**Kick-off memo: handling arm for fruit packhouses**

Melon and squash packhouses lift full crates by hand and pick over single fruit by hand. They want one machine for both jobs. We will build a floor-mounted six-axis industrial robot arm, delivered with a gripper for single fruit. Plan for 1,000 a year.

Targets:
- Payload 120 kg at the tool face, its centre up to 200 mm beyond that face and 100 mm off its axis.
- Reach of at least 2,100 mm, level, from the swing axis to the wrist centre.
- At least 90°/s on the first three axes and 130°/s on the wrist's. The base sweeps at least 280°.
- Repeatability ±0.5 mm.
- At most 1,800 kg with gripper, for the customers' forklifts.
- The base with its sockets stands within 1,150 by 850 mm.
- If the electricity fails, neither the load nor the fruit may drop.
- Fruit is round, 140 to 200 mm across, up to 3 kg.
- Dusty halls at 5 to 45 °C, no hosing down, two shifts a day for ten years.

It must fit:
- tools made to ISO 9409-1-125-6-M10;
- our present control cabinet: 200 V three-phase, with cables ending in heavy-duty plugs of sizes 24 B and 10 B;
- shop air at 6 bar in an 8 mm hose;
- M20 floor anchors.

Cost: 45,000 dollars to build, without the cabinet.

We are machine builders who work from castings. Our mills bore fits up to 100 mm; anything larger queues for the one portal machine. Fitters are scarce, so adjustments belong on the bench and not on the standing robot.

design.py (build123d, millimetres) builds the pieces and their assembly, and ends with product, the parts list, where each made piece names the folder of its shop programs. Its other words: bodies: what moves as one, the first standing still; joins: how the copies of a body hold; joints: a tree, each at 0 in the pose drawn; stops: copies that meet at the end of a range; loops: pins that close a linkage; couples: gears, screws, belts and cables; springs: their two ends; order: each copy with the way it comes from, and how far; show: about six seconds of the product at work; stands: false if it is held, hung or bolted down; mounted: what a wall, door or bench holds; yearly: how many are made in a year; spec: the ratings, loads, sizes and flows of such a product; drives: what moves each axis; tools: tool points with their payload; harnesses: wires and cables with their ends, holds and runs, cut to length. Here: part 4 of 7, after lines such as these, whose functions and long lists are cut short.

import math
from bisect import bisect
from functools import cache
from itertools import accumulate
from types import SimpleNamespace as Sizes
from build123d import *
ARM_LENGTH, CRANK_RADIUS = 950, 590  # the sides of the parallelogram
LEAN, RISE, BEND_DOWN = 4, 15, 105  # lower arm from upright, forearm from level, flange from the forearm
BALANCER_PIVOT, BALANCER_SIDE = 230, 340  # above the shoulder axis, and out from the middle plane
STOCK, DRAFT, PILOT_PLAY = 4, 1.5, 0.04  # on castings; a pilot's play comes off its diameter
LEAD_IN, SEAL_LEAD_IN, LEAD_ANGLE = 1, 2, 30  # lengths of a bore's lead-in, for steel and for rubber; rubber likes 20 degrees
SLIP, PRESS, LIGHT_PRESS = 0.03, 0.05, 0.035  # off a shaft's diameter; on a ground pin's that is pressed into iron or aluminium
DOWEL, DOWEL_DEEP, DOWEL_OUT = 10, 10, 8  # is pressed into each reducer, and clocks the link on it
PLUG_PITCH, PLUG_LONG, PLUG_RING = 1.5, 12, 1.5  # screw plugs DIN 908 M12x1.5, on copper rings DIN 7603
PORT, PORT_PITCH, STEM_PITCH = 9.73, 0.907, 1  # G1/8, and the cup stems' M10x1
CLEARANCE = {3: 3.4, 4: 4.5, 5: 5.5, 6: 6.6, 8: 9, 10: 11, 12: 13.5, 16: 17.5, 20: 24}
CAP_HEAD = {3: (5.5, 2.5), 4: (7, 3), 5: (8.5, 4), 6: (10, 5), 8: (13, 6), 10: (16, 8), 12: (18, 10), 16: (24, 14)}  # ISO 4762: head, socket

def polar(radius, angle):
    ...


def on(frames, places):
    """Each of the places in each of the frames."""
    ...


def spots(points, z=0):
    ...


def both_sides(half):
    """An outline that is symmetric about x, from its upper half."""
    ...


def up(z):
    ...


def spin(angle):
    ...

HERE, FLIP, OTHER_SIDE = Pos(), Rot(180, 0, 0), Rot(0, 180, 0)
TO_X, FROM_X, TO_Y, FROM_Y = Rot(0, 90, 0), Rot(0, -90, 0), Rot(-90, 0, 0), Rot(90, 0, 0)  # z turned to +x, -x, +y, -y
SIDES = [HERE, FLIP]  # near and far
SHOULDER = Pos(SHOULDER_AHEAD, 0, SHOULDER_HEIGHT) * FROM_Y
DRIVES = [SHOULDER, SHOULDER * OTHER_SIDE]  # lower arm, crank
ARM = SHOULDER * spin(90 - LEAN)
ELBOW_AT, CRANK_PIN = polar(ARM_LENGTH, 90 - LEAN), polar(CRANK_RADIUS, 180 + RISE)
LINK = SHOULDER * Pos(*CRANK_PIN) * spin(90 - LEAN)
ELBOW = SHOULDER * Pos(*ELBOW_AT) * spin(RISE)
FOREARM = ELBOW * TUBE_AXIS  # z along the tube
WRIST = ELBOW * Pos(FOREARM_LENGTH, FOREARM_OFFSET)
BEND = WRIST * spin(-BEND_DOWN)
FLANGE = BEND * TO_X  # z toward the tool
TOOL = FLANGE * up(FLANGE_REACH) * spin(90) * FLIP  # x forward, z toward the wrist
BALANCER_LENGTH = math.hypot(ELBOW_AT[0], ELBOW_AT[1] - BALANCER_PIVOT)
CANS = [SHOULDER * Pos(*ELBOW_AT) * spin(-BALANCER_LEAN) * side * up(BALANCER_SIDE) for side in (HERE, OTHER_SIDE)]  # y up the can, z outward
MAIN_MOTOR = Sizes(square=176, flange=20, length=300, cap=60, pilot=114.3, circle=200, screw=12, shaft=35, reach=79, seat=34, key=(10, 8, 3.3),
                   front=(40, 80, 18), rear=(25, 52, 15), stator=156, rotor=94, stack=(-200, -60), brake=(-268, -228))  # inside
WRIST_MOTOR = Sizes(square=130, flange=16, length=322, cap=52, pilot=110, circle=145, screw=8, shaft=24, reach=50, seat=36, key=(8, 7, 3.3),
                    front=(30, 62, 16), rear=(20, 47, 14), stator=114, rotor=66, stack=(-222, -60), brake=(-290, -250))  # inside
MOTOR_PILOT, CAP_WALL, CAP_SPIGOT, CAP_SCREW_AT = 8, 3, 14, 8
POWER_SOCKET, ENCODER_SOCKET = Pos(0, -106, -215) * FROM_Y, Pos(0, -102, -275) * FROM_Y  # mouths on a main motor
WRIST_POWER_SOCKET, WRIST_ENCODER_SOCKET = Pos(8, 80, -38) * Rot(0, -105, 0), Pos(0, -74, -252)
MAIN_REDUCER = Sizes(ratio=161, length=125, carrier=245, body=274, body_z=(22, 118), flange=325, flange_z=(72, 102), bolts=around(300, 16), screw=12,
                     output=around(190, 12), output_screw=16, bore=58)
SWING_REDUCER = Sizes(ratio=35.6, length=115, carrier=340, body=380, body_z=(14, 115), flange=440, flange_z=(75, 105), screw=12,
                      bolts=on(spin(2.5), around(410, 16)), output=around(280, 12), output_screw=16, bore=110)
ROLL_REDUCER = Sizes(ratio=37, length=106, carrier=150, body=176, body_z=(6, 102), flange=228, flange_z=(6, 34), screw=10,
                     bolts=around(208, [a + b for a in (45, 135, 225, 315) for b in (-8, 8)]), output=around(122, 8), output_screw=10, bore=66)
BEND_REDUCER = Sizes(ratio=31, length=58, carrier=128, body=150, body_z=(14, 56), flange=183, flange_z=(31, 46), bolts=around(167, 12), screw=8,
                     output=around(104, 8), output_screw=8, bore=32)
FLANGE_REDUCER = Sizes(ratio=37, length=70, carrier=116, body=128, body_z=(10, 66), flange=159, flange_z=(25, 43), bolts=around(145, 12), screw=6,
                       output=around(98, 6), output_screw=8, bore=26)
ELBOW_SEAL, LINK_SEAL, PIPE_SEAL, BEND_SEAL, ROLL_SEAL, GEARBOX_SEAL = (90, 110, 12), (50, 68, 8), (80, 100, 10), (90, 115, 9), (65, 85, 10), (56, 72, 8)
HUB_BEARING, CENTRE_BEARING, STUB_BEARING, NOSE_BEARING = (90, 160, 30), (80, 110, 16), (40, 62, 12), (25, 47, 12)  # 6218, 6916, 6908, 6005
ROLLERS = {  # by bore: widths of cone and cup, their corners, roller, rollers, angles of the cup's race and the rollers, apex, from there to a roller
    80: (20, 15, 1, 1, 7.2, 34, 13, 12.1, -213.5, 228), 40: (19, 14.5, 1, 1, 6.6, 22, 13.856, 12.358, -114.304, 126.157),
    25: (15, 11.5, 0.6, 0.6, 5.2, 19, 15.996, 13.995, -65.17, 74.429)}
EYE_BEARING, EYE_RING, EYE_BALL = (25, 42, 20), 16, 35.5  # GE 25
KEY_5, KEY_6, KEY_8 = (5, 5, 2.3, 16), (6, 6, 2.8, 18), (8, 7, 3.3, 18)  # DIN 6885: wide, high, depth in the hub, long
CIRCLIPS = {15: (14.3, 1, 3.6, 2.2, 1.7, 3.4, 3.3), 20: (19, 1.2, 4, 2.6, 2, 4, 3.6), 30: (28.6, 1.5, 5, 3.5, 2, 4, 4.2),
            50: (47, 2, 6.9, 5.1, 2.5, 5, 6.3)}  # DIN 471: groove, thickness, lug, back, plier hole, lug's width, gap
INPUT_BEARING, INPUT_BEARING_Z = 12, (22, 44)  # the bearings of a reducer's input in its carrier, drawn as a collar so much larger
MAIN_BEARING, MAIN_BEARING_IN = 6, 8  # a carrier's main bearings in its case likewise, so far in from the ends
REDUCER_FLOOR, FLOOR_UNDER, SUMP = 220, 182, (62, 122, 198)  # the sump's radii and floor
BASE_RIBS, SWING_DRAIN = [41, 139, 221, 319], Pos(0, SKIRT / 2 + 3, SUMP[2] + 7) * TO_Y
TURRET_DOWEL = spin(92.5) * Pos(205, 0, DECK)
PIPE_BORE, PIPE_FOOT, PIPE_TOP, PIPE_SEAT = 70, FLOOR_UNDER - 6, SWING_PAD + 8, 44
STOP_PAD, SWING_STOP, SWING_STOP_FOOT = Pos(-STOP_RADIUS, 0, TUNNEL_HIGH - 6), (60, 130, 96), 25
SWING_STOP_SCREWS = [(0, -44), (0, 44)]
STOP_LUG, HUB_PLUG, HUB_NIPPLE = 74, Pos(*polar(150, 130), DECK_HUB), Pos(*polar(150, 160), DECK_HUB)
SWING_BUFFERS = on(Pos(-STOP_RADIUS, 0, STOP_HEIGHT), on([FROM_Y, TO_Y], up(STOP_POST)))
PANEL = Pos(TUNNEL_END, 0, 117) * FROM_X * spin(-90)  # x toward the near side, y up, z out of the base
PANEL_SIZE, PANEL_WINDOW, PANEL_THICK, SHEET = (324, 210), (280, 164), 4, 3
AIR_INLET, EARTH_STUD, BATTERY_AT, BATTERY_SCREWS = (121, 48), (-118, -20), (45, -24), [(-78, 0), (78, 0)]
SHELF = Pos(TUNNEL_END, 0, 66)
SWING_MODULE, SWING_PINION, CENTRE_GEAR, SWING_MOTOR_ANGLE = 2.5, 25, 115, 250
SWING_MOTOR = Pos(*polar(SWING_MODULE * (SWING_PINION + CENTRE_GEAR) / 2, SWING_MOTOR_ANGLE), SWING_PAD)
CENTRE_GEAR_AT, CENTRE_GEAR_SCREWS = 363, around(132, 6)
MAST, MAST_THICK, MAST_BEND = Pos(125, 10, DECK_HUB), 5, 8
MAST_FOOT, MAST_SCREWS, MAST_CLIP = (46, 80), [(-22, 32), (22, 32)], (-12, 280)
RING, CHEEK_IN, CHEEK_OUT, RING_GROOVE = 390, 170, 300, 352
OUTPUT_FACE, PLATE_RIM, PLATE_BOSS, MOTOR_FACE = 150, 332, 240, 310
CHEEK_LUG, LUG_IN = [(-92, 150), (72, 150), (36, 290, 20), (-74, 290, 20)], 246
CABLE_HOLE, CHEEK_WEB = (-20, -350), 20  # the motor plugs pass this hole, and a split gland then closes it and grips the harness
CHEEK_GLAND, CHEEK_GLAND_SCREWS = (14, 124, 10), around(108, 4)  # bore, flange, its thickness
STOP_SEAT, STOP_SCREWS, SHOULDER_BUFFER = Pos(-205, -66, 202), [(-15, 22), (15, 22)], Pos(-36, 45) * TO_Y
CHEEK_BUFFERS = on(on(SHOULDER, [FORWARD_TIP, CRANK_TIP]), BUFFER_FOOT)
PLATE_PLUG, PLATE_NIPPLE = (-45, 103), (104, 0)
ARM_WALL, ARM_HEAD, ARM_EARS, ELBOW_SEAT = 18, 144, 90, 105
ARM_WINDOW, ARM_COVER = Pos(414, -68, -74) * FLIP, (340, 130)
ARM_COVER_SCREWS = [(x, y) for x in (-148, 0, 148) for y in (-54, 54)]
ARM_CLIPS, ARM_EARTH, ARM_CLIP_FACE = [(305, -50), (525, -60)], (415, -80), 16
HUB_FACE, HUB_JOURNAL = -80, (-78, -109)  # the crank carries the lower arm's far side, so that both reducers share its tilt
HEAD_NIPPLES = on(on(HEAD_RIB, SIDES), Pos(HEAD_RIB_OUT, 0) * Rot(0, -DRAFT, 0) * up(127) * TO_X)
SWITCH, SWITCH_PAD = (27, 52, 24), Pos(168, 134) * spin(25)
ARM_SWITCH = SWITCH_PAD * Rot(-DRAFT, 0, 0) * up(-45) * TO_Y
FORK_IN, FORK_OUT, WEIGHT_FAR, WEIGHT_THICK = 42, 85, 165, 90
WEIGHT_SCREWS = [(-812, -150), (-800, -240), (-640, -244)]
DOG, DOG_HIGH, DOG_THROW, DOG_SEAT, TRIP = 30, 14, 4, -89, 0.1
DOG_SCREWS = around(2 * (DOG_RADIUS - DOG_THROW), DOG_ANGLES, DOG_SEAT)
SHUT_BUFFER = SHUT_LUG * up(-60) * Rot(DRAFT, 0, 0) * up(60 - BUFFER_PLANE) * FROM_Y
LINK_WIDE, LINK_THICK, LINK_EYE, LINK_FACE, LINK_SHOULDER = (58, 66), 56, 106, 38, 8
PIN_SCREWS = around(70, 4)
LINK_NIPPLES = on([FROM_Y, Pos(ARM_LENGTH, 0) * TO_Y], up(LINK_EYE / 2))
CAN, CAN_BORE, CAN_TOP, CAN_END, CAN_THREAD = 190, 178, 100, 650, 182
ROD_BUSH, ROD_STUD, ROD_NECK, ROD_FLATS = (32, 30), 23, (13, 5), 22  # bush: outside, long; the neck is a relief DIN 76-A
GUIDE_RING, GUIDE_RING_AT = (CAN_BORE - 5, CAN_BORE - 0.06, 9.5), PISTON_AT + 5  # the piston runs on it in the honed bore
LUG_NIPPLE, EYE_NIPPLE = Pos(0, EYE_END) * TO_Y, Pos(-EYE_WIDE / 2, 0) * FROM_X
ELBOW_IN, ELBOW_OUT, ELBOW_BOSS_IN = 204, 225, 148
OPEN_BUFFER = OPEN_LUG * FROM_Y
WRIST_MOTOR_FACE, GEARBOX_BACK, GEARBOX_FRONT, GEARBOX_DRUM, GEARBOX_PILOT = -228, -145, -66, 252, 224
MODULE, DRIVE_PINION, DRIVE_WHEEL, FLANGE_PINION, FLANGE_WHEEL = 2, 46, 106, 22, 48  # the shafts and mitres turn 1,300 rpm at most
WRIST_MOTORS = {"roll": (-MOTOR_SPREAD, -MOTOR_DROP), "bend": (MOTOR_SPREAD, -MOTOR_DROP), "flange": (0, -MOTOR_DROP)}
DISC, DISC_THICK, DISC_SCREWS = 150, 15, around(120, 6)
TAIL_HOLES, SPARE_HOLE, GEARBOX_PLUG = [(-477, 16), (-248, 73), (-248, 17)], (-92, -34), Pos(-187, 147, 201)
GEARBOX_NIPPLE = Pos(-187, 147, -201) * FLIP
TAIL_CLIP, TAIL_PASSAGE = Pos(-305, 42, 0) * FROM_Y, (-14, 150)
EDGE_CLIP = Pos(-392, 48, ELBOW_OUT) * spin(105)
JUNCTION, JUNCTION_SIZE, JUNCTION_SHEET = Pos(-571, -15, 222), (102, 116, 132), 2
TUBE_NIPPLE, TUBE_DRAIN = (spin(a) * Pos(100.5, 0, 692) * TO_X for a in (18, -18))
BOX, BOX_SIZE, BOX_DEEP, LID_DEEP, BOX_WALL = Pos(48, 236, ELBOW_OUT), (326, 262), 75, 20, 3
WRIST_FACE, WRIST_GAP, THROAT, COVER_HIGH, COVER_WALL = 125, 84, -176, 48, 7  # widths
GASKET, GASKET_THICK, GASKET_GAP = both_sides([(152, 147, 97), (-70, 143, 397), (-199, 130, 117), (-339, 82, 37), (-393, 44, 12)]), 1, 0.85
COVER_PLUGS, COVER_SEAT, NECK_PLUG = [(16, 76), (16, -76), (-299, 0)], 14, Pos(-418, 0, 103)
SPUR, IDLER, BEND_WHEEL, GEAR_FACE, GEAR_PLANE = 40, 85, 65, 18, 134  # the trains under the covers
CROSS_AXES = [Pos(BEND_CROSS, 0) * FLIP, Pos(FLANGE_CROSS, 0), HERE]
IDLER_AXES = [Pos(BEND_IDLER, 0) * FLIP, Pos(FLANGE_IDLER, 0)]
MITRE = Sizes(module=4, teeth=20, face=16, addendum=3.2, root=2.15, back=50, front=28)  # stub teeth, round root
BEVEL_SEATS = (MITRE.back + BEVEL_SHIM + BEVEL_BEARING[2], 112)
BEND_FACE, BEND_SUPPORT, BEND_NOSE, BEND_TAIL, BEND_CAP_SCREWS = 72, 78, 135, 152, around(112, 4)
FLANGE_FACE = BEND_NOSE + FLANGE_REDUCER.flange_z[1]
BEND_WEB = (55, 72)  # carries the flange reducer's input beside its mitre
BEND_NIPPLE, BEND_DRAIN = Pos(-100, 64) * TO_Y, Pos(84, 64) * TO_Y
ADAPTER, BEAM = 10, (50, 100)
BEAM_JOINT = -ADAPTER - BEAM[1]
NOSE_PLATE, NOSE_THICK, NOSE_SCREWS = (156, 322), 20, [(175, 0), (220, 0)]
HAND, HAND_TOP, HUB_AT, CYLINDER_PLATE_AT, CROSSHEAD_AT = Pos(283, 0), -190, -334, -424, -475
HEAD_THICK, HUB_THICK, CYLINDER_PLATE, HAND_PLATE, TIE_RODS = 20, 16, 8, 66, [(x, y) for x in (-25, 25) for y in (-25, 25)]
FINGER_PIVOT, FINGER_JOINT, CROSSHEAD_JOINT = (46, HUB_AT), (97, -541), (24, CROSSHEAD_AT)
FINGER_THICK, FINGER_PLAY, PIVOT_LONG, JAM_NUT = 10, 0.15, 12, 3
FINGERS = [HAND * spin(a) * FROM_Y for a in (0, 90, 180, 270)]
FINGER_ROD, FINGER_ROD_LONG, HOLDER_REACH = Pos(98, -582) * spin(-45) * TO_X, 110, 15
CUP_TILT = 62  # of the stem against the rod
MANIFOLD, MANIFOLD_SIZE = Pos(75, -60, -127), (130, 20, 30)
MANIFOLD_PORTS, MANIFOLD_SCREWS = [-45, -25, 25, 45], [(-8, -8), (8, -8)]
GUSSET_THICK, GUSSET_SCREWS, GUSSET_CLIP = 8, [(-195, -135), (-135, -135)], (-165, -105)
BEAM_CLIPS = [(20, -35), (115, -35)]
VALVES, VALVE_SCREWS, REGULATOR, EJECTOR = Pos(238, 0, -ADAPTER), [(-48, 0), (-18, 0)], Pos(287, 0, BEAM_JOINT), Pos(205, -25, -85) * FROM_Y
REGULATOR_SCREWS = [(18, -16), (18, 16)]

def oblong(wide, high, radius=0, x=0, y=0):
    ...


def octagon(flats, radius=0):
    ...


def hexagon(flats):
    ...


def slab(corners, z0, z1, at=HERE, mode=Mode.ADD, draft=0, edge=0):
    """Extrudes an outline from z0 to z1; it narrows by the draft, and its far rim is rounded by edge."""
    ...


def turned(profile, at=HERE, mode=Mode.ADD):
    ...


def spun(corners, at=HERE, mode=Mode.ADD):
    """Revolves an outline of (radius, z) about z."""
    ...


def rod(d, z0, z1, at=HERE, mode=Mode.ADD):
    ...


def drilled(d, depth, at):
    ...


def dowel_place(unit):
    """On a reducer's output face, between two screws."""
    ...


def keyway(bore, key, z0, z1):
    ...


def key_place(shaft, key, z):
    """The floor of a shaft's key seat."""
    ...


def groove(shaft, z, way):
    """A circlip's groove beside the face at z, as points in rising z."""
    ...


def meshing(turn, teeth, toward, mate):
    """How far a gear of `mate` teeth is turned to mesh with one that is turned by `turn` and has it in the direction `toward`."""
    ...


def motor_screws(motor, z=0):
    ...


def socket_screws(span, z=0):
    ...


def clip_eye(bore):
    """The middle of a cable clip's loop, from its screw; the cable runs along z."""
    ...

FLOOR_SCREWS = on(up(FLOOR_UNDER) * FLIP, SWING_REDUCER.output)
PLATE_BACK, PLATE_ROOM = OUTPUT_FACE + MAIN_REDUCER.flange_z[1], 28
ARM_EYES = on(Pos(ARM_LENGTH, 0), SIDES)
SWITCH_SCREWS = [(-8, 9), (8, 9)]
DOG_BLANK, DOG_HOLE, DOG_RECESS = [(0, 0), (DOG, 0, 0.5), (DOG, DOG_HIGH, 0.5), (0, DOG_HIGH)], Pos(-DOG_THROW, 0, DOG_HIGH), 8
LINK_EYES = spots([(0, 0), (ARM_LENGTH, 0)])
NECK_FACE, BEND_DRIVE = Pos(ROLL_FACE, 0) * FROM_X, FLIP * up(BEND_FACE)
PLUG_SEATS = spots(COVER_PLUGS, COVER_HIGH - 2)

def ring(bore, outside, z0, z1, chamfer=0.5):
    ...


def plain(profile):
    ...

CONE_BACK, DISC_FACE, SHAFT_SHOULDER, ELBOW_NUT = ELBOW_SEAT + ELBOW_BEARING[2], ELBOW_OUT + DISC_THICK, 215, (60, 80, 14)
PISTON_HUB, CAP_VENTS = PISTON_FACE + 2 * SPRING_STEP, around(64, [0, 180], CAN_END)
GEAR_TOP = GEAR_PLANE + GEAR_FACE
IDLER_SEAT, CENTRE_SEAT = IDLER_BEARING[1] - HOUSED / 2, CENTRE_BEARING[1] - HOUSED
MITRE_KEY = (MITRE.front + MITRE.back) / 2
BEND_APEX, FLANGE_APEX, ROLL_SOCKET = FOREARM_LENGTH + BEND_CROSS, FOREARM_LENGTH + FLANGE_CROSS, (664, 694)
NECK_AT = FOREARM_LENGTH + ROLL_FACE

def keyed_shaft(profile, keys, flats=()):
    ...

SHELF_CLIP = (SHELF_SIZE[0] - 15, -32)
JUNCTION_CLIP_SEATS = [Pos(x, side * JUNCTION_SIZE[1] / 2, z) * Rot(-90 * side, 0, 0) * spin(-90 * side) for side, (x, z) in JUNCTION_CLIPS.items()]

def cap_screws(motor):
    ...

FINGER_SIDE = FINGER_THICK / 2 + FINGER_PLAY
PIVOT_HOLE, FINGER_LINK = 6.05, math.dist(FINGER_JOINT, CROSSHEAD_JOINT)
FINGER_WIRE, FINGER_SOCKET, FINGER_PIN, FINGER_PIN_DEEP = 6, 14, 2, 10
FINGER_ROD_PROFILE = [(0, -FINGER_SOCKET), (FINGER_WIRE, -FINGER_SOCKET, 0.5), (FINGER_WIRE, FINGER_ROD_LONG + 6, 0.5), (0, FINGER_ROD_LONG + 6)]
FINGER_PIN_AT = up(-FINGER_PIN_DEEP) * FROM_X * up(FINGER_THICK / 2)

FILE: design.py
def make_finger_link():
    with BuildPart() as link:
        with BuildSketch():
            with Locations((FINGER_LINK / 2, 0)):
                SlotCenterToCenter(FINGER_LINK, 18)
        extrude(amount=FINGER_THICK)
        drilled(PIVOT_HOLE, FINGER_THICK, spots([(0, 0), (FINGER_LINK, 0)], FINGER_THICK))
    return link.part


def make_finger_rod():
    with BuildPart() as bar:
        turned(FINGER_ROD_PROFILE)
        drilled(FINGER_PIN, FINGER_THICK, FINGER_PIN_AT)
    return bar.part


HOLDER_THICK, HOLDER_FOOT = 16, spin(-CUP_TILT) * FROM_X * up(HOLDER_REACH)
HOLDER_ENDS = (-13, 4)
HOLDER = [*((x, -9, 1) for x in HOLDER_ENDS), *((x, (HOLDER_REACH + polar(x, CUP_TILT)[0]) / polar(1, CUP_TILT)[1], 1) for x in HOLDER_ENDS[::-1])]


def make_cup_holder():
    with BuildPart() as holder:
        slab(HOLDER, -HOLDER_THICK / 2, HOLDER_THICK / 2)
        rod(10, *HOLDER_ENDS, TO_X, Mode.SUBTRACT)
        drilled(FINGER_WIRE, HOLDER_REACH, HOLDER_FOOT)
    return holder.part


MANIFOLD_TOP = MANIFOLD_SIZE[2] / 2
MANIFOLD_OUTLETS, MANIFOLD_INLET = [Pos(x, 0, -MANIFOLD_TOP) * FLIP for x in MANIFOLD_PORTS], Pos(MANIFOLD_SIZE[0] / 2, 0, 6) * TO_X


def make_vacuum_manifold():
    with BuildPart() as manifold:
        Box(*MANIFOLD_SIZE)
        drilled(8.8, MANIFOLD_SIZE[0] / 2 - MANIFOLD_PORTS[0] + 5, MANIFOLD_INLET)
        drilled(8.8, MANIFOLD_TOP + 5, MANIFOLD_OUTLETS)
        drilled(PORT, 10, [MANIFOLD_INLET, *MANIFOLD_OUTLETS])
        drilled(CLEARANCE[6], MANIFOLD_SIZE[1], on(FROM_Y, spots(MANIFOLD_SCREWS, MANIFOLD_SIZE[1] / 2)))
    return manifold.part


# ================================================================ bought parts
@cache
def make_cap_screw(size, long):
    head, socket = CAP_HEAD[size]
    with BuildPart() as screw:
        turned([(0, -long), (size, -long, 0.4), (size, 0), (head, 0), (head, size, size / 10), (0, size)])
        slab(hexagon(socket), 0.45 * size, size, mode=Mode.SUBTRACT)
    return screw.part


def make_set_screw(size, long):
    with BuildPart() as screw:
        turned([(0, -long), (size, -long, size / 10), (size, 0), (0, 0)])
        slab(hexagon(size / 2), -0.6 * size, 0, mode=Mode.SUBTRACT)
    return screw.part


def make_tapping_screw(size, long):
    with BuildPart() as screw:
        turned([(0, -long), (size, -long, size / 3), (size, 0), (1.9 * size, 0), (1.9 * size, 0.72 * size, size / 4), (0, 0.72 * size)])
        slab(oblong(size, size / 5), 0.3 * size, size, [HERE, spin(90)], Mode.SUBTRACT)
    return screw.part


def make_shoulder_screw():
    with BuildPart() as screw:
        turned([(0, -9.5), (5, -9.5, 0.4), (5, 0), (6, 0), (6, PIVOT_LONG), (10, PIVOT_LONG), (10, PIVOT_LONG + 4.5, 0.5), (0, PIVOT_LONG + 4.5)])
        slab(hexagon(3), PIVOT_LONG + 2, PIVOT_LONG + 4.5, mode=Mode.SUBTRACT)
    return screw.part


def make_nut(size, flats, high, collar=0):
    """With a collar, it has a nylon insert."""
    with BuildPart() as nut:
        slab(hexagon(flats), 0, high)
        if collar:
            turned([(0, high), (0.94 * flats, high), (0.8 * flats, high + collar), (0, high + collar)])
        drilled(size, high + collar, up(high + collar))
    return nut.part


def make_locknut(size, outside, high):
    with BuildPart() as nut:
        turned([(size, 0), (outside - 8, 0), (outside, 2), (outside, high), (size, high)])
        slab(oblong(5, 5, 0, outside / 2), 0, high, [spin(a) for a in (0, 90, 180, 270)], Mode.SUBTRACT)
    return nut.part


def make_ring(bore, outside, wide):
    return plain([(bore, 0), (outside, 0), (outside, wide), (bore, wide)])


def make_pin(d, z0, z1):
    return plain([(0, z0), (d, z0, 0.5), (d, z1, 0.5), (0, z1)])


def make_spring_pin(d, long):
    with BuildPart() as pin:
        turned([(0.6 * d, -long), (d, -long, d / 10), (d, 0, d / 10), (0.6 * d, 0)])
        slab(oblong(0.12 * d, d, 0, 0, -d / 2), -long, 0, mode=Mode.SUBTRACT)
    return pin.part


def make_circlip(shaft):
    d, thick, lug, back, hole, wide, gap = CIRCLIPS[shaft]
    across = (gap + wide) / 2
    with BuildPart() as clip:
        with BuildSketch() as flat:
            with Locations((0, 0.2 * back)):
                Circle(d / 2 + 0.8 * back)
            with Locations((-across, -0.3 * d), (across, -0.3 * d)):
                Rectangle(wide, d / 2 + lug, align=(Align.CENTER, Align.MAX))
            Circle(d / 2 + lug, mode=Mode.INTERSECT)
            Circle(d / 2, mode=Mode.SUBTRACT)
            Rectangle(gap, d / 2 + 2 * lug, align=(Align.CENTER, Align.MAX), mode=Mode.SUBTRACT)
            fillet(flat.vertices(), 0.15 * back)
            with Locations(*((x, -math.sqrt((d / 2 + lug - hole) ** 2 - across ** 2)) for x in (-across, across))):
                Circle(hole / 2, mode=Mode.SUBTRACT)
        extrude(amount=thick)
    return clip.part


def make_key(key):
    with BuildPart() as bar:
        slab(oblong(key[3], key[0], key[0] / 2), 0, key[1])
    return bar.part


def make_o_ring(bore, cord):
    with BuildPart() as seal:
        Torus((bore + cord) / 2, cord / 2)
    return seal.part


def make_shaft_seal(bore, outside, wide):
    return plain([(bore + 2, 0), (outside, 0), (outside, wide), (outside - 3, wide), (outside - 3, 2), (bore + 5, 2), (bore + 5, wide - 1), (bore + 1, wide - 1), (bore - 0.2, wide - 2.5),
                  (bore + 2, wide - 5)])


def make_inner_ring(bore, outside, wide):
    track = raceway(bore, outside, wide)
    return plain([(bore, 0), (track[0][0], 0), *track, (track[0][0], wide), (bore, wide)])


def raceway(bore, outside, wide, play=0):
    """The inner ring's land, and the groove in it by which the balls hold the ring; flat-flanked"""
    land, floor = (bore + part * (outside - bore) + play for part in (0.32, 0.22))
    return [(land, 0.25 * wide), (floor, 0.35 * wide), (floor, 0.65 * wide), (land, 0.75 * wide)]


def make_outer_ring(bore, outside, wide):
    """With its balls, cage and seals."""
    balls, land = raceway(bore, outside, wide, 0.1), outside - 0.32 * (outside - bore)
    return plain([(balls[0][0], 0.4), (land, 0.4), (land, 0), (outside, 0, 0.4), (outside, wide, 0.4), (land, wide), (land, wide - 0.4), (balls[0][0], wide - 0.4), *balls[::-1]])


UPRIGHT = (Align.CENTER, Align.CENTER, Align.MIN)


def make_cup(bore, outside, _):
    _, wide, _, corner, _, _, angle, _, apex, _ = ROLLERS[bore]
    with BuildPart() as cup:
        Cylinder(outside / 2, wide, align=UPRIGHT)
        fillet(cup.edges().filter_by(GeomType.CIRCLE).sort_by(Axis.Z)[0], corner)
        Cone(*(0.04 + (z - apex) * math.tan(math.radians(angle)) for z in (0, wide)), wide, align=UPRIGHT, mode=Mode.SUBTRACT)
    return cup.part


def make_cone(bore, outside, back):
    wide, _, corner, _, roller, count, angle, lean, apex, reach = ROLLERS[bore]
    taper, low, high = math.radians(angle - lean), back - 0.87 * wide, back - 0.19 * wide
    r0, r1 = ((z - apex) * math.tan(math.radians(lean) - taper) + 0.05 for z in (low, high))
    cage, flare = (bore + outside) / 4 + 0.2 * roller, 0.41 * wide * math.tan(math.radians(lean))
    with BuildPart() as cone:
        with Locations(up((low + high) / 2)):
            Cone(cage - flare, cage + flare, 0.82 * wide)
            Cone(cage - flare - 0.12 * roller, cage + flare - 0.12 * roller, 0.82 * wide, mode=Mode.SUBTRACT)
        with Locations(*(spin(360 * k / count) * up(apex) * Rot(0, lean, 0) * up(reach) for k in range(count))):
            Cone((reach - 0.34 * wide) * math.tan(taper), (reach + 0.34 * wide) * math.tan(taper), 0.68 * wide)
        spun([(bore / 2, back - wide), (r0 + 0.12 * roller, back - wide), (r0 + 0.12 * roller, low), (r0, low), (r1, high), (r1 + 0.35 * roller, high), (r1 + 0.35 * roller, back),
              (bore / 2, back, corner)])
    return cone.part


def make_eye_ball():
    with BuildPart() as ball:
        add(make_ring(*EYE_BEARING).moved(up(-EYE_BEARING[2] / 2)))
        Sphere(EYE_BALL / 2, mode=Mode.INTERSECT)
    return ball.part


def make_eye_ring():
    with BuildPart() as socket:
        turned(ring(*EYE_BEARING[:2], -EYE_RING / 2, EYE_RING / 2))
        Sphere(EYE_BALL / 2 + 0.04, mode=Mode.SUBTRACT)
    return socket.part


def motor_bearings(motor):
    return [(motor.front, -motor.front[2] - 8), (motor.rear, -motor.length + 6)]


def make_motor_case(motor):
    """The flange's face is z = 0, and the shaft points to +z."""
    back = -motor.length
    with BuildPart() as case:
        slab(oblong(motor.square, motor.square, 14), -motor.flange, 0)
        slab(octagon(motor.square - 2, 6), back, -motor.flange)
        slab(octagon(motor.square - 2 * CAP_WALL - 2.6, 6), back - CAP_SPIGOT, back)
        turned([(0, 0), (motor.pilot - PILOT_PLAY, 0), (motor.pilot - PILOT_PLAY, 2), (motor.pilot - 4, 2), (motor.pilot - 4, 5.4), (motor.pilot - PILOT_PLAY, 5.4),
                (motor.pilot - PILOT_PLAY, MOTOR_PILOT, 0.6), (0, MOTOR_PILOT)])
        rod(motor.stator, back + 26, -34, mode=Mode.SUBTRACT)
        rod(motor.front[0] + 1, -34, MOTOR_PILOT, mode=Mode.SUBTRACT)
        rod(motor.rear[0] + 1, back - CAP_SPIGOT, back + 26, mode=Mode.SUBTRACT)
        for (size, z), reach in zip(motor_bearings(motor), (-10, 30)):
            rod(size[1], min(z, z + reach), max(z + size[2], z + reach), mode=Mode.SUBTRACT)
            rod(size[1] - 8, z - 1, z + size[2] + 1, mode=Mode.SUBTRACT)
        drilled(CLEARANCE[motor.screw], motor.flange, motor_screws(motor))
        drilled(4, 14, on(up(back - CAP_SCREW_AT), cap_screws(motor)))
        if motor is MAIN_MOTOR:
            rod(40, -20, 0, POWER_SOCKET)
            rod(16, -16, 0, ENCODER_SOCKET)
        else:
            slab(oblong(28, 33, 6, 0, -2), -30, 0, WRIST_POWER_SOCKET)
            slab(oblong(18, 20, 4, 0, 1), -24, 0, WRIST_ENCODER_SOCKET)
    return case.part


def make_motor_stator(motor):
    z0, z1 = motor.stack
    side = lambda z, way: [(motor.rotor + 2, z), (motor.rotor + 8, z), (motor.rotor + 8, z + way * 22, 4), (motor.stator - 12, z + way * 22, 4), (motor.stator - 12, z), (motor.stator, z)]
    return plain(side(z0, -1) + side(z1, 1)[::-1])


def make_motor_rotor(motor):
    (front, front_at), (rear, rear_at) = motor_bearings(motor)
    wide, high, above = motor.key
    shoulder = motor.reach - motor.seat - 2
    with BuildPart() as rotor:
        turned([(0, -motor.length - 36), (12, -motor.length - 36), (12, rear_at - 2), (rear[0], rear_at - 2), (rear[0], rear_at + rear[2]), (rear[0] + 6, rear_at + rear[2]),
                (rear[0] + 6, motor.stack[0]), (motor.rotor, motor.stack[0]), (motor.rotor, motor.stack[1]), (front[0] + 8, motor.stack[1]), (front[0] + 8, front_at),
                (front[0], front_at), (front[0], shoulder), (motor.shaft, shoulder), (motor.shaft, motor.reach - 0.2, 0.8), (0, motor.reach - 0.2)])
        slab(oblong(motor.seat - 4, wide - 0.04, wide / 2 - 0.02), 0, high, key_place(motor.shaft, motor.key, motor.reach - motor.seat / 2))
        drilled(8, 22, up(motor.reach))
    return rotor.part


def make_motor_brake(motor):
    z0, z1 = motor.brake
    d = motor.stator
    return plain([(motor.rear[0] + 6.4, z0 - 6), (d, z0 - 6), (d, z1 - 16), (d - 30, z1 - 16), (d - 30, z1 - 15), (d - 6, z1 - 15), (d - 6, z1 - 9), (d - 24, z1 - 9), (d - 24, z1 - 4),
                  (d - 6, z1 - 4), (d - 6, z1), (motor.rear[0] + 6.4, z1)])


def make_encoder():
    return plain([(12.4, 0), (84, 0), (84, 8), (72, 8), (72, 30, 3), (0, 30), (0, 24), (12.4, 24)])


def make_reducer_case(unit, threaded=False):
    (b0, b1), (f0, f1), body = unit.body_z, unit.flange_z, unit.body - PILOT_PLAY
    with BuildPart() as case:
        turned([(unit.carrier + 0.06, b0), (body, b0, 1), (body, b1, 1), (unit.carrier + 0.06, b1)])
        turned([(body - 4, f0), (unit.flange, f0, 1), (unit.flange, f1, 1), (body - 4, f1)])
        rod(unit.carrier + MAIN_BEARING + 0.1, b0 + MAIN_BEARING_IN - 0.05, b1 - MAIN_BEARING_IN + 0.05, mode=Mode.SUBTRACT)
        drilled(unit.screw if threaded else CLEARANCE[unit.screw], f1 - f0, on(up(f1), unit.bolts))
        if unit is MAIN_REDUCER:
            turned([(unit.body - 4.8, f1 + 6), (unit.body, f1 + 6), (unit.body, f1 + 10), (unit.body - 4.8, f1 + 10)], mode=Mode.SUBTRACT)
        if unit is SWING_REDUCER:
            drilled(DOWEL, DOWEL_DEEP, up(-REDUCER_FLOOR) * TURRET_DOWEL)
    return case.part


def head_seat(unit):
    """Where the heads of the screws through a reducer's carrier bear."""
    return unit.length - unit.output_screw - 1


def make_reducer_carrier(unit, threads=None):
    """With its cycloid discs, main bearings and output seal."""
    with BuildPart() as carrier:
        turned(ring(unit.bore, unit.carrier - PILOT_PLAY, 0, unit.length, 1))
        turned(ring(unit.carrier - 2, unit.carrier + MAIN_BEARING, unit.body_z[0] + MAIN_BEARING_IN, unit.body_z[1] - MAIN_BEARING_IN))
        if unit is not MAIN_REDUCER:
            rod(unit.bore + INPUT_BEARING, *INPUT_BEARING_Z, mode=Mode.SUBTRACT)
        if threads:
            drilled(unit.output_screw, *threads)
        else:
            drilled(CLEARANCE[unit.output_screw], unit.length, on(up(unit.length), unit.output))
            drilled(CAP_HEAD[unit.output_screw][0] + 2, unit.length - head_seat(unit), on(up(unit.length), unit.output))
        if unit is not FLANGE_REDUCER:
            drilled(DOWEL, DOWEL_DEEP, dowel_place(unit) * FLIP)
    return carrier.part


def input_bearing(unit, face, way=1):
    """Its part of an input's profile, in rising z, where the carrier runs that way from its output face."""
    z0, z1 = sorted(face + way * z for z in INPUT_BEARING_Z)
    return [(unit.bore - 0.1, z0 + 0.05), (unit.bore + INPUT_BEARING - 0.1, z0 + 0.05), (unit.bore + INPUT_BEARING - 0.1, z1 - 0.05), (unit.bore - 0.1, z1 - 0.05)]


INPUT_FLOOR = MOTOR_FACE - MAIN_MOTOR.reach - OUTPUT_FACE


def make_main_reducer_input():
    with BuildPart() as gear:
        turned([(9, 12), (MAIN_REDUCER.bore - 0.2, 12, 1), (MAIN_REDUCER.bore - 0.2, 34), (36, 34), (36, 60), (54, 66), (54, INPUT_FLOOR + MAIN_MOTOR.seat + 2, 1),
                (MAIN_MOTOR.shaft, INPUT_FLOOR + MAIN_MOTOR.seat + 2), (MAIN_MOTOR.shaft, INPUT_FLOOR), (9, INPUT_FLOOR)])
        keyway(MAIN_MOTOR.shaft, MAIN_MOTOR.key, INPUT_FLOOR, INPUT_FLOOR + 40)
    return gear.part


def make_swing_reducer_input():
    top = CENTRE_GEAR_AT - REDUCER_FLOOR
    with BuildPart() as sleeve:
        turned([(88, 6), (SWING_REDUCER.bore - 0.1, 6), *input_bearing(SWING_REDUCER, 0), (SWING_REDUCER.bore - 0.1, SWING_REDUCER.length + 0.1), (150, SWING_REDUCER.length + 0.1), (150, top),
                (CENTRE_SEAT - PILOT_PLAY, top), (CENTRE_SEAT - PILOT_PLAY, top + 8, 1), (102, top + 8), (102, top + 6), (88, top + 6)])
        drilled(8, 20, on(up(top), CENTRE_GEAR_SCREWS))
    return sleeve.part


def make_roll_reducer_input():
    with BuildPart() as sleeve:
        turned([(50, ROLL_SOCKET[0] + 0.5, 1), (ROLL_SEAL[0], ROLL_SOCKET[0] + 0.5, 2), (ROLL_SEAL[0], ROLL_SOCKET[1]), (ROLL_REDUCER.bore - 0.1, ROLL_SOCKET[1]),
                *input_bearing(ROLL_REDUCER, NECK_AT, -1), (ROLL_REDUCER.bore - 0.1, NECK_AT - 4),
                (42, NECK_AT - 4), (42, ROLL_SOCKET[1] + 2), (50, ROLL_SOCKET[1] + 2)])
        keyway(50, KEY_6, ROLL_SOCKET[0], ROLL_SOCKET[1] + 2)
    return sleeve.part


BEND_INPUT_KEY, FLANGE_INPUT_KEY = (20, KEY_6, GEAR_PLANE + GEAR_FACE / 2), (15, KEY_5, MITRE_KEY)


def make_bend_reducer_input():
    d = BEND_REDUCER.bore - 0.1
    return keyed_shaft([(0, BEND_FACE + 3), (d, BEND_FACE + 3), *input_bearing(BEND_REDUCER, BEND_FACE), (d, GEAR_PLANE - 2), (20, GEAR_PLANE - 2), *groove(20, GEAR_TOP + 2, 1),
                        (20, GEAR_TOP + 6, 0.5), (0, GEAR_TOP + 6)], [BEND_INPUT_KEY])


def make_flange_reducer_input():
    d = FLANGE_REDUCER.bore - 0.1
    return keyed_shaft([(0, MITRE.front - 3), (15, MITRE.front - 3, 0.5), *groove(15, MITRE.front, -1), (15, MITRE.back), (25 - SLIP, MITRE.back, 0.5), (25 - SLIP, BEND_WEB[1] + 2),
                        (d, BEND_WEB[1] + 2), *input_bearing(FLANGE_REDUCER, FLANGE_FACE, -1),
                        (d, FLANGE_FACE - 3), (0, FLANGE_FACE - 3)], [FLANGE_INPUT_KEY])


def make_buffer(across, high, stud, long):
    return plain([(0, -long), (stud, -long, 1), (stud, 0), (across, 0), (across, high, 3), (0, high)])


def make_taper_plug():
    with BuildPart() as plug:
        turned([(0, -10), (12, -10, 1), (12, 0, 0.5), (0, 0)])
        slab(hexagon(6), -5, 0, mode=Mode.SUBTRACT)
    return plug.part


def make_guide_ring():
    """Slit, so that it springs over the piston into its groove."""
    with BuildPart() as guide:
        add(make_ring(*GUIDE_RING))
        slab(oblong(10, 6, 0, CAN_BORE / 2 - 1), 0, GUIDE_RING[2], mode=Mode.SUBTRACT)
    return guide.part


def make_breather():
    with BuildPart() as breather:
        rod(PORT, -6, 0)
        slab(hexagon(13), 0, 4)
    return breather.part


def make_screw_plug():
    with BuildPart() as plug:
        turned([(0, -PLUG_LONG), (12, -PLUG_LONG, 1), (12, 0), (17, 0), (17, 3, 0.5), (0, 3)])
        slab(hexagon(6), -4, 3, mode=Mode.SUBTRACT)
    return plug.part


def make_grease_nipple():
    with BuildPart() as nipple:
        turned([(0, -5.5), (6, -5.5, 0.5), (6, 3), (4.9, 4.4), (4.9, 5.8), (6.5, 6.8), (6.5, 7.9), (3.2, 10.5), (0, 10.5)])
        slab(hexagon(7), 0, 3)
    return nipple.part


def make_cable_clip(bore):
    with BuildPart() as clip:
        slab(oblong(bore / 2 + 20, 15, 2, bore / 4 + 2), 0, 2)
        rod(bore + 3.9, -7.5, 7.5, clip_eye(bore))
        rod(bore, -7.5, 7.5, clip_eye(bore), Mode.SUBTRACT)
        drilled(CLEARANCE[6], 2, up(2))
    return clip.part


GUIDE_EYE = up(27) * TO_Y


def make_cable_guide():
    with BuildPart() as guide:
        rod(6, -10, 0)
        rod(14, 0, 10)
        spun([(11, -9, 20), (11, 9, 20), (17, 22), (20, 22), (20, -22), (17, -22)], GUIDE_EYE)
    return guide.part


def make_gland(thread, bore):
    with BuildPart() as gland:
        turned([(0, -9), (thread, -9), (thread, 8), (thread + 3, 8), (thread + 3, 22, 3), (0, 22)])
        slab(hexagon(thread + 4), 0, 5)
        drilled(bore, 31, up(22))
    return gland.part


def make_split_gland(bore, flange, thick):
    """Its two halves and their rubber insert, closed; the collar lines the hole and ends in a bell mouth."""
    with BuildPart() as gland:
        spun([(bore / 2, thick + 14, 3), (bore / 2, -4, 20), (bore / 2 + 10, -CHEEK_WEB), (41, -CHEEK_WEB, 2), (41, 0), (flange / 2, 0), (flange / 2, thick, 2),
              (22, thick, 3), (22, thick + 14, 3)])
        drilled(CLEARANCE[6], thick, on(up(thick), CHEEK_GLAND_SCREWS))
    return gland.part


def make_panel_socket(span):
    with BuildPart() as socket:
        slab(oblong(span + 10, 43, 4), 0, 4)
        slab(oblong(span - 10, 43, 5), 4, 29)
        slab(oblong(span - 19, 34, 3), -17, 0)
        slab(oblong(span - 18, 35, 3), 16, 29, mode=Mode.SUBTRACT)
        drilled(CLEARANCE[4], 4, socket_screws(span, 4))
    return socket.part


def make_battery_case():
    with BuildPart() as case:
        slab(oblong(168, 24, 4), 0, 4)
        slab(oblong(142, 74, 6), 0, 42, edge=3)
        drilled(CLEARANCE[4], 4, spots(BATTERY_SCREWS, 4))
    return case.part


def make_fitting(thread, flats, below, above, hose):
    with BuildPart() as fitting:
        rod(thread, -below, 0)
        slab(hexagon(flats), 0, 6)
        rod(flats - 1, 6, above)
        drilled(hose - 2, above + below, up(above))
    return fitting.part


def make_air_union():
    with BuildPart() as valve:
        slab(oblong(26, 18, 3), 0, 24)
        slab(oblong(24, 6, 2), 24, 34)
        rod(15, -26, 26, up(14) * TO_X)
        drilled(4, 8, FLIP)
    return valve.part


def make_proximity_switch():
    with BuildPart() as switch:
        slab(oblong(*SWITCH[:2], 3), 0, SWITCH[2], edge=2)
        drilled(CLEARANCE[4], SWITCH[2], spots(SWITCH_SCREWS, SWITCH[2]))
    return switch.part


CYLINDER_PORTS = [up(8.2) * spin(20) * FROM_X * up(13.5), up(93)]
ROD_END = CROSSHEAD_AT - HUB_THICK / 2 - CYLINDER_PLATE_AT


def make_cylinder_barrel():
    """ISO 6432, 20 x 25, with G1/8 ports; the nose's shoulder is z = 0, and the rod ends 44 from it when it is in."""
    with BuildPart() as barrel:
        turned([(8.1, -20), (22, -20), (22, 0), (27, 0), (27, 20), (22, 20), (22, 75), (27, 75), (27, 93, 1), (0, 93), (0, 65), (20, 65), (20, 30), (8.1, 30)])
        drilled(PORT, 7, CYLINDER_PORTS)
    return barrel.part


def make_cylinder_rod():
    return plain([(0, ROD_END), (8, ROD_END, 0.6), (8, 40), (19.9, 40), (19.9, 50), (0, 50)])


def make_cup_stem():
    with BuildPart() as stem:
        turned([(4, -58), (10, -58), (10, HOLDER_ENDS[1]), (14, HOLDER_ENDS[1]), (14, 74, 1), (4, 74)])
        slab(hexagon(15), HOLDER_ENDS[1], HOLDER_ENDS[1] + 6)
    return stem.part


def make_suction_cup():
    return plain([(9.6, -48), (18, -48), (18, -62), (36, -65), (26, -70), (40, -76), (28, -81), (46, -90), (43, -91), (23, -81), (34, -76), (21, -70), (26, -66), (4, -64), (4, -58), (9.6, -58)])


VALVE_PORTS = {"P": Pos(20, 35, 14) * TO_Y, "A": Pos(-42, 35, 14) * TO_Y, "B": Pos(-20, 35, 14) * TO_Y, "C": Pos(-30, -35, 14) * FROM_Y, "D": Pos(4, -35, 14) * FROM_Y}
VALVE_SOCKET = Pos(-22, -30, 48) * FROM_Y


def make_valve_island():
    with BuildPart() as island:
        slab(oblong(110, 54, 3), 0, 26)
        slab(oblong(60, 50, 4, 25), 26, 68, edge=3)
        slab(oblong(24, 44, 3, -22), 26, 62, edge=2)
        rod(13, -9, 0, list(VALVE_PORTS.values()) + [VALVE_SOCKET])
        drilled(CLEARANCE[6], 26, spots(VALVE_SCREWS, 26))
        drilled(12, 50, spots(VALVE_SCREWS, 76))
    return island.part


REGULATOR_PORTS = {"in": Pos(15, 0, 72), "out": Pos(5, 34, 22) * TO_Y}


def make_regulator_body():
    with BuildPart() as body:
        slab(oblong(54, 52, 8), 0, 64, edge=4)
        rod(15, -9, 0, REGULATOR_PORTS["in"])
        rod(13, -9, 0, REGULATOR_PORTS["out"])
        drilled(6, 14, on(FLIP, spots(REGULATOR_SCREWS)))
    return body.part


def make_regulator_knob():
    return plain([(0, 27), (32, 27), (32, 66), (24, 66), (24, 108), (30, 108), (30, 132, 3), (18, 132), (18, 144, 3), (0, 144)])


EJECTOR_PORTS = {"air": Pos(8, 15, 56), "blow-off": Pos(36, 15, 56), "vacuum": Pos(34, -13, 27) * FROM_Y}
EJECTOR_SCREWS = [(-36, 0)]


def make_ejector():
    with BuildPart() as ejector:
        slab(oblong(92, 30, 3, 0, 5), 0, 6)
        turned([(0, -14), (44, -14, 6), (44, 47, 2), (0, 47)], Pos(0, 15, 27) * TO_X)
        rod(13, -10, 0, [EJECTOR_PORTS["air"], EJECTOR_PORTS["blow-off"]])
        rod(15, -10, 0, EJECTOR_PORTS["vacuum"])
        drilled(CLEARANCE[6], 6, spots(EJECTOR_SCREWS, 6))
    return ejector.part


def make_slot_nut():
    """The profile's face is z = 0, and the slot runs along x."""
    with BuildPart() as nut:
        slab(both_sides([(0.6, 4.8), (4, 4.8), (4, 9.6), (7.6, 9.6), (11, 6)]), -7, 7, TO_X)
        drilled(6, 12, HERE)
    return nut.part


# ================================================================ where the copies stand
MAIN_DRIVES = {"swing": SWING_MOTOR * FLIP, "shoulder": DRIVES[0] * up(MOTOR_FACE) * OTHER_SIDE, "elbow": DRIVES[1] * up(MOTOR_FACE) * OTHER_SIDE}
WRIST_DRIVES = {axis: FOREARM * Pos(x, y, WRIST_MOTOR_FACE) for axis, (x, y) in WRIST_MOTORS.items()}
MAINS, WRISTS = list(MAIN_DRIVES.values()), list(WRIST_DRIVES.values())
HALF_MITRE, HALF_SPUR = 180 / MITRE.teeth, 180 / SPUR
TOWARD = {axis: math.degrees(math.atan2(y, x)) for axis, (x, y) in WRIST_MOTORS.items()}
ROTOR_TURN = {"swing": -meshing(0, CENTRE_GEAR, SWING_MOTOR_ANGLE, SWING_PINION), "shoulder": 0, "elbow": 0, "roll": meshing(HALF_MITRE, DRIVE_WHEEL, TOWARD["roll"], DRIVE_PINION),
              "bend": meshing(HALF_MITRE, DRIVE_WHEEL, TOWARD["bend"], DRIVE_PINION), "flange": meshing(HALF_MITRE, FLANGE_WHEEL, TOWARD["flange"], FLANGE_PINION)}
ROTORS = {axis: at * spin(ROTOR_TURN[axis]) for axis, at in (MAIN_DRIVES | WRIST_DRIVES).items()}
SHAFTS = FOREARM * spin(HALF_MITRE)
BEVELS = {"bend cross shaft": WRIST * CROSS_AXES[0], "flange cross shaft": WRIST * CROSS_AXES[1], "axis shaft": WRIST * spin(HALF_SPUR)}
IDLERS = {"bend idler": WRIST * IDLER_AXES[0], "flange idler": WRIST * IDLER_AXES[1]}
BEND_INPUT, FLANGE_INPUT = WRIST * FLIP, FLANGE * spin(HALF_MITRE - (HALF_SPUR + BEND_DOWN) % (2 * HALF_MITRE))
BEVEL_CUPS, IDLER_SEATS = [up(BEVEL_SEATS[0]) * FLIP, up(BEVEL_SEATS[1])], [up(GEAR_PLANE + 8) * FLIP, up(GEAR_TOP - 8)]
OUTPUTS = {"lower arm": ARM * up(OUTPUT_FACE), "crank": DRIVES[1] * up(OUTPUT_FACE)}
INPUTS = {"shoulder rotor": DRIVES[0] * up(OUTPUT_FACE) * spin(180), "elbow rotor": DRIVES[1] * up(OUTPUT_FACE) * spin(180)}
ROLL_DRIVE, FLANGE_DRIVE = FOREARM * up(NECK_AT) * FLIP, FLANGE * up(FLANGE_FACE) * FLIP

PINS = {"crank": SHOULDER * Pos(*CRANK_PIN), "forearm": ELBOW * Pos(-CRANK_RADIUS, 0)}
LUGS = {"near can": CANS[0], "far can": CANS[1]}
EYES = {"near rod": CANS[0] * Pos(0, -BALANCER_LENGTH), "far rod": CANS[1] * Pos(0, -BALANCER_LENGTH)}
ROD_ORIGIN = Pos(0, ARM_LENGTH - BALANCER_PIVOT) * FROM_Y
GASKETS = on(WRIST, on(SIDES, up(WRIST_FACE)))
COVERS = on(GASKETS, up(GASKET_GAP))
PLUGS = {"turret": [*on(DRIVES, Pos(*PLATE_PLUG, MOTOR_FACE)), HUB_PLUG], "forearm": ELBOW * GEARBOX_PLUG, "wrist": on(COVERS, PLUG_SEATS)}
NIPPLES = ({"turret": [*on(DRIVES, Pos(*PLATE_NIPPLE, MOTOR_FACE)), HUB_NIPPLE], "wrist": WRIST * NECK_PLUG, "forearm": [ELBOW * GEARBOX_NIPPLE, FOREARM * TUBE_NIPPLE],
            "bend body": BEND * BEND_NIPPLE, "lower arm": on(ARM, HEAD_NIPPLES), "link": on(LINK, LINK_NIPPLES)}
           | {body: at * LUG_NIPPLE for body, at in LUGS.items()} | {body: at * EYE_NIPPLE for body, at in EYES.items()})
DOWELS = {body: at * FLIP * up(-DOWEL_DEEP) for body, at in {
    "base": up(REDUCER_FLOOR) * dowel_place(SWING_REDUCER), "turret": TURRET_DOWEL * FLIP, **{body: at * dowel_place(MAIN_REDUCER) for body, at in OUTPUTS.items()},
    "wrist": ROLL_DRIVE * dowel_place(ROLL_REDUCER), "bend body": BEND * BEND_DRIVE * dowel_place(BEND_REDUCER)}.items()}
PANEL_FACE, ELBOW_BOX, GRIP = PANEL * up(PANEL_THICK), ELBOW * BOX, TOOL * HAND
GUSSET_AT = TOOL * FROM_Y * up(BEAM[1] / 2)
TRUNK_CLIPS = {"base": SHELF * Pos(*SHELF_CLIP, SHEET) * spin(90), "turret": MAST * FROM_Y * Pos(*MAST_CLIP) * spin(150)}
HARNESS_CLIPS = {"lower arm": on(on(ARM, spots(ARM_CLIPS, ARM_CLIP_FACE)), FLIP * spin(-90)), "forearm": ELBOW * TAIL_CLIP * spin(90)}
MOTOR_CLIP, SIDE_CLIPS = ELBOW * EDGE_CLIP, on(ELBOW * JUNCTION, JUNCTION_CLIP_SEATS)
DIGITS = {f"finger {k + 1}": TOOL * at for k, at in enumerate(FINGERS)}
FINGER_LINK_AT = Pos(*CROSSHEAD_JOINT, FINGER_SIDE) * spin(math.degrees(math.atan2(FINGER_JOINT[1] - CROSSHEAD_JOINT[1], FINGER_JOINT[0] - CROSSHEAD_JOINT[0])))
PIVOTS = ({"tool": on(on(TOOL, FINGERS), Pos(*FINGER_PIVOT, -FINGER_SIDE)), "crosshead": on(on(TOOL, FINGERS), Pos(*CROSSHEAD_JOINT, FINGER_THICK / 2))}
          | {finger: at * Pos(*FINGER_JOINT, FINGER_THICK / 2) for finger, at in DIGITS.items()})
ON_SLOTS = {"valves": on(TOOL * VALVES, spots(VALVE_SCREWS)), "nose": on(TOOL * up(BEAM_JOINT) * FLIP, spots(NOSE_SCREWS)), "ejector": on(TOOL * EJECTOR, spots(EJECTOR_SCREWS)),
            "manifold": on(TOOL * MANIFOLD * FROM_Y, spots(MANIFOLD_SCREWS, -MANIFOLD_SIZE[1] / 2)), "clips": on(TOOL * FROM_Y, spots(BEAM_CLIPS, BEAM[0] / 2)),
            "gusset": on(GUSSET_AT, spots(GUSSET_SCREWS))}
TOOL_CLIPS = {"tool": [GUSSET_AT * Pos(*GUSSET_CLIP, GUSSET_THICK) * spin(180), *on(ON_SLOTS["clips"], spin(-90))]}


def each(frames, places=HERE):
    """The places in the frame of each body."""
    return {body: on(frame, places) for body, frame in frames.items()}


def rotors(axes, places=HERE):
    return {f"{axis} rotor": on(ROTORS[axis], places) for axis in axes}


def bearing_seat(motor, end):
    return up(motor_bearings(motor)[end][1])


LAYOUT = {  # piece: {body: places}
    "Base": {"base": HERE},
    "Pipe seal": {"base": up(REDUCER_FLOOR - PIPE_SEAL[2] - 2)},
    "Swing stop": {"base": STOP_PAD},
    "Swing stop screw": {"base": on(STOP_PAD, spots(SWING_STOP_SCREWS, SWING_STOP_FOOT))},
    "Stop buffer": {"base": SWING_BUFFERS, "turret": SHOULDER * STOP_SEAT * SHOULDER_BUFFER},
    "Arm buffer": {"turret": CHEEK_BUFFERS, "lower arm": ARM * SHUT_BUFFER, "forearm": ELBOW * OPEN_BUFFER},
    "Link dowel": DOWELS,
    "Swing reducer case": {"turret": up(REDUCER_FLOOR)},
    "Swing reducer carrier": {"base": up(REDUCER_FLOOR)},
    "Swing reducer input": {"centre gear": up(REDUCER_FLOOR)},
    "Swing carrier screw": {"base": FLOOR_SCREWS},
    "Centre gear": {"centre gear": HERE},
    "Centre gear screw": {"centre gear": on(up(CENTRE_GEAR_AT + 24), CENTRE_GEAR_SCREWS)},
    "Centre bearing outer ring": {"centre gear": up(CENTRE_GEAR_AT + 8)},
    "Centre bearing inner ring": {"turret": up(CENTRE_GEAR_AT + 8)},
    "Turret": {"turret": HERE},
    "Turret hub screw": {"turret": on(on(up(REDUCER_FLOOR + SWING_REDUCER.flange_z[0]), SWING_REDUCER.bolts), FLIP)},
    "Cable pipe": {"turret": HERE},
    "Pipe bush": {"turret": [up(PIPE_TOP), up(PIPE_FOOT) * FLIP]},
    "Cable mast": {"turret": MAST * FROM_Y},
    "Mast screw": {"turret": on(MAST, spots(MAST_SCREWS, MAST_THICK))},
    "Stop block": {"turret": SHOULDER * STOP_SEAT},
    "Stop block screw": {"turret": on(SHOULDER * STOP_SEAT * FROM_X, spots(STOP_SCREWS, 57))},
    "Main motor case": {"turret": MAINS},
    "Main motor stator": {"turret": MAINS},
    "Main motor brake": {"turret": MAINS},
    "Main motor encoder": {"turret": on(MAINS, up(-MAIN_MOTOR.length - CAP_SPIGOT) * FLIP)},
    "Main motor rotor": rotors(MAIN_DRIVES),
    "Main motor front outer ring": {"turret": on(MAINS, bearing_seat(MAIN_MOTOR, 0))},
    "Main motor front inner ring": rotors(MAIN_DRIVES, bearing_seat(MAIN_MOTOR, 0)),
    "Main motor rear outer ring": {"turret": on(MAINS, bearing_seat(MAIN_MOTOR, 1))},
    "Main motor rear inner ring": rotors(MAIN_DRIVES, bearing_seat(MAIN_MOTOR, 1)),
    "Main encoder cap": {"turret": on(MAINS, up(-MAIN_MOTOR.length) * FLIP)},
    "Main cap screw": {"turret": on(on(MAINS, up(-MAIN_MOTOR.length - CAP_SCREW_AT)), cap_screws(MAIN_MOTOR))},
    "Main motor O-ring": {"turret": on(MAINS, up(3.7))},
    "Main motor screw": {"turret": on(on(MAINS, FLIP), motor_screws(MAIN_MOTOR, MAIN_MOTOR.flange))},
    "Swing pinion": rotors(["swing"]),
    "Swing pinion washer": rotors(["swing"], up(MAIN_MOTOR.reach)),
    "Pinion screw": rotors(["swing"], up(MAIN_MOTOR.reach + 4)) | rotors(WRIST_DRIVES, up(WRIST_MOTOR.reach + 4)),
    "Main reducer case": {"turret": on(DRIVES, up(OUTPUT_FACE))},
    "Main reducer carrier": OUTPUTS,
    "Main reducer input gear": INPUTS,
    "Input gear screw": each(INPUTS, up(12) * FLIP),
    "Main reducer O-ring": {"turret": on(DRIVES, up(PLATE_BACK + 8))},
    "Main carrier screw": each(OUTPUTS, on(up(head_seat(MAIN_REDUCER)), MAIN_REDUCER.output)),
    "Motor plate": {"turret": DRIVES},
    "Motor plate screw": {"turret": on(on(DRIVES, up(CHEEK_OUT - 14)), MAIN_REDUCER.bolts)},
    "Plug ring": PLUGS,
    "Grease plug": each(PLUGS, up(PLUG_RING)),
    "Grease nipple": NIPPLES,
    "Drain plug": {"base": SWING_DRAIN, "forearm": FOREARM * TUBE_DRAIN, "bend body": BEND * BEND_DRAIN},
    "Blanking screw": {"forearm": on(ELBOW * Pos(*SPARE_HOLE), on(SIDES, up(ELBOW_OUT)))},
    "Lower arm": {"lower arm": ARM},
    "Arm cover": {"lower arm": ARM * ARM_WINDOW},
    "Arm cover screw": {"lower arm": on(ARM * ARM_WINDOW, spots(ARM_COVER_SCREWS, JUNCTION_SHEET))},
    "Overtravel switch": {"lower arm": ARM * ARM_SWITCH},
    "Switch screw": {"lower arm": on(ARM * ARM_SWITCH, spots(SWITCH_SCREWS, SWITCH[2]))},
    "Crank": {"crank": SHOULDER},
    "Overtravel dog": {"crank": on(on(SHOULDER, DOG_SCREWS), Pos(DOG_THROW, 0))},
    "Dog screw": {"crank": on(on(SHOULDER, DOG_SCREWS), up(DOG_HIGH - DOG_RECESS))},
    "Hub bearing outer ring": {"crank": SHOULDER * up(HUB_FACE - HUB_BEARING[2])},
    "Hub bearing inner ring": {"lower arm": SHOULDER * up(HUB_FACE - HUB_BEARING[2])},
    "Counterweight": {"crank": SHOULDER * up(FORK_OUT)},
    "Counterweight screw": {"crank": on(SHOULDER, spots(WEIGHT_SCREWS, FORK_OUT + WEIGHT_THICK - 24))},
    "Parallel link": {"link": LINK},
    "Link bearing cup": {"link": on(on(LINK, LINK_EYES), on(SIDES, up(LINK_SHOULDER)))},
    "Link bearing cone": each(PINS, on(SIDES, up(LINK_SHOULDER))),
    "Link seal": {"link": on(on(LINK, LINK_EYES), on(SIDES, up(LINK_FACE - SEAL_LEAD_IN) * FLIP))},
    "Link pin": PINS,
    "Link pin screw": each(PINS, on(FLIP * up(FORK_OUT + 10), PIN_SCREWS)),
    "Pin sleeve": PINS,
    "Cone spacer": PINS,
    "Pin locknut": each(PINS, up(FORK_OUT + 2)),
    "Elbow bearing cup": {"lower arm": on(on(ARM, ARM_EYES), up(ELBOW_SEAT))},
    "Elbow bearing cone": {"forearm": on(on(ARM, ARM_EYES), up(ELBOW_SEAT))},
    "Elbow seal": {"lower arm": on(on(ARM, ARM_EYES), up(ARM_HEAD) * FLIP)},
    "Elbow housing": {"forearm": ELBOW},
    "Elbow trunnion": {"forearm": on(ELBOW, SIDES)},
    "Elbow shaft": {"forearm": ELBOW},
    "Elbow spacer": {"forearm": ELBOW},
    "Elbow locknut": {"forearm": on(on(ELBOW, SIDES), up(DISC_FACE))},
    "Trunnion screw": {"forearm": on(on(ELBOW, SIDES), on(up(ELBOW_OUT + DISC_THICK - 8), DISC_SCREWS))},
    "Balancer stud": {"turret": on(DRIVES, Pos(0, BALANCER_PIVOT))},
    "Stud locknut": {"turret": on(DRIVES, Pos(0, BALANCER_PIVOT, LUG_IN) * FLIP)},
    "Balancer can": each(LUGS, FROM_Y),
    "Can head": each(LUGS, FROM_Y),
    "Can lug": LUGS,
    "Can cap": each(LUGS, FROM_Y),
    "Rod bush": each(LUGS, FROM_Y * up(CAN_END - ROD_BUSH[1])),
    "Can breather": each(LUGS, on(FROM_Y, CAP_VENTS)),
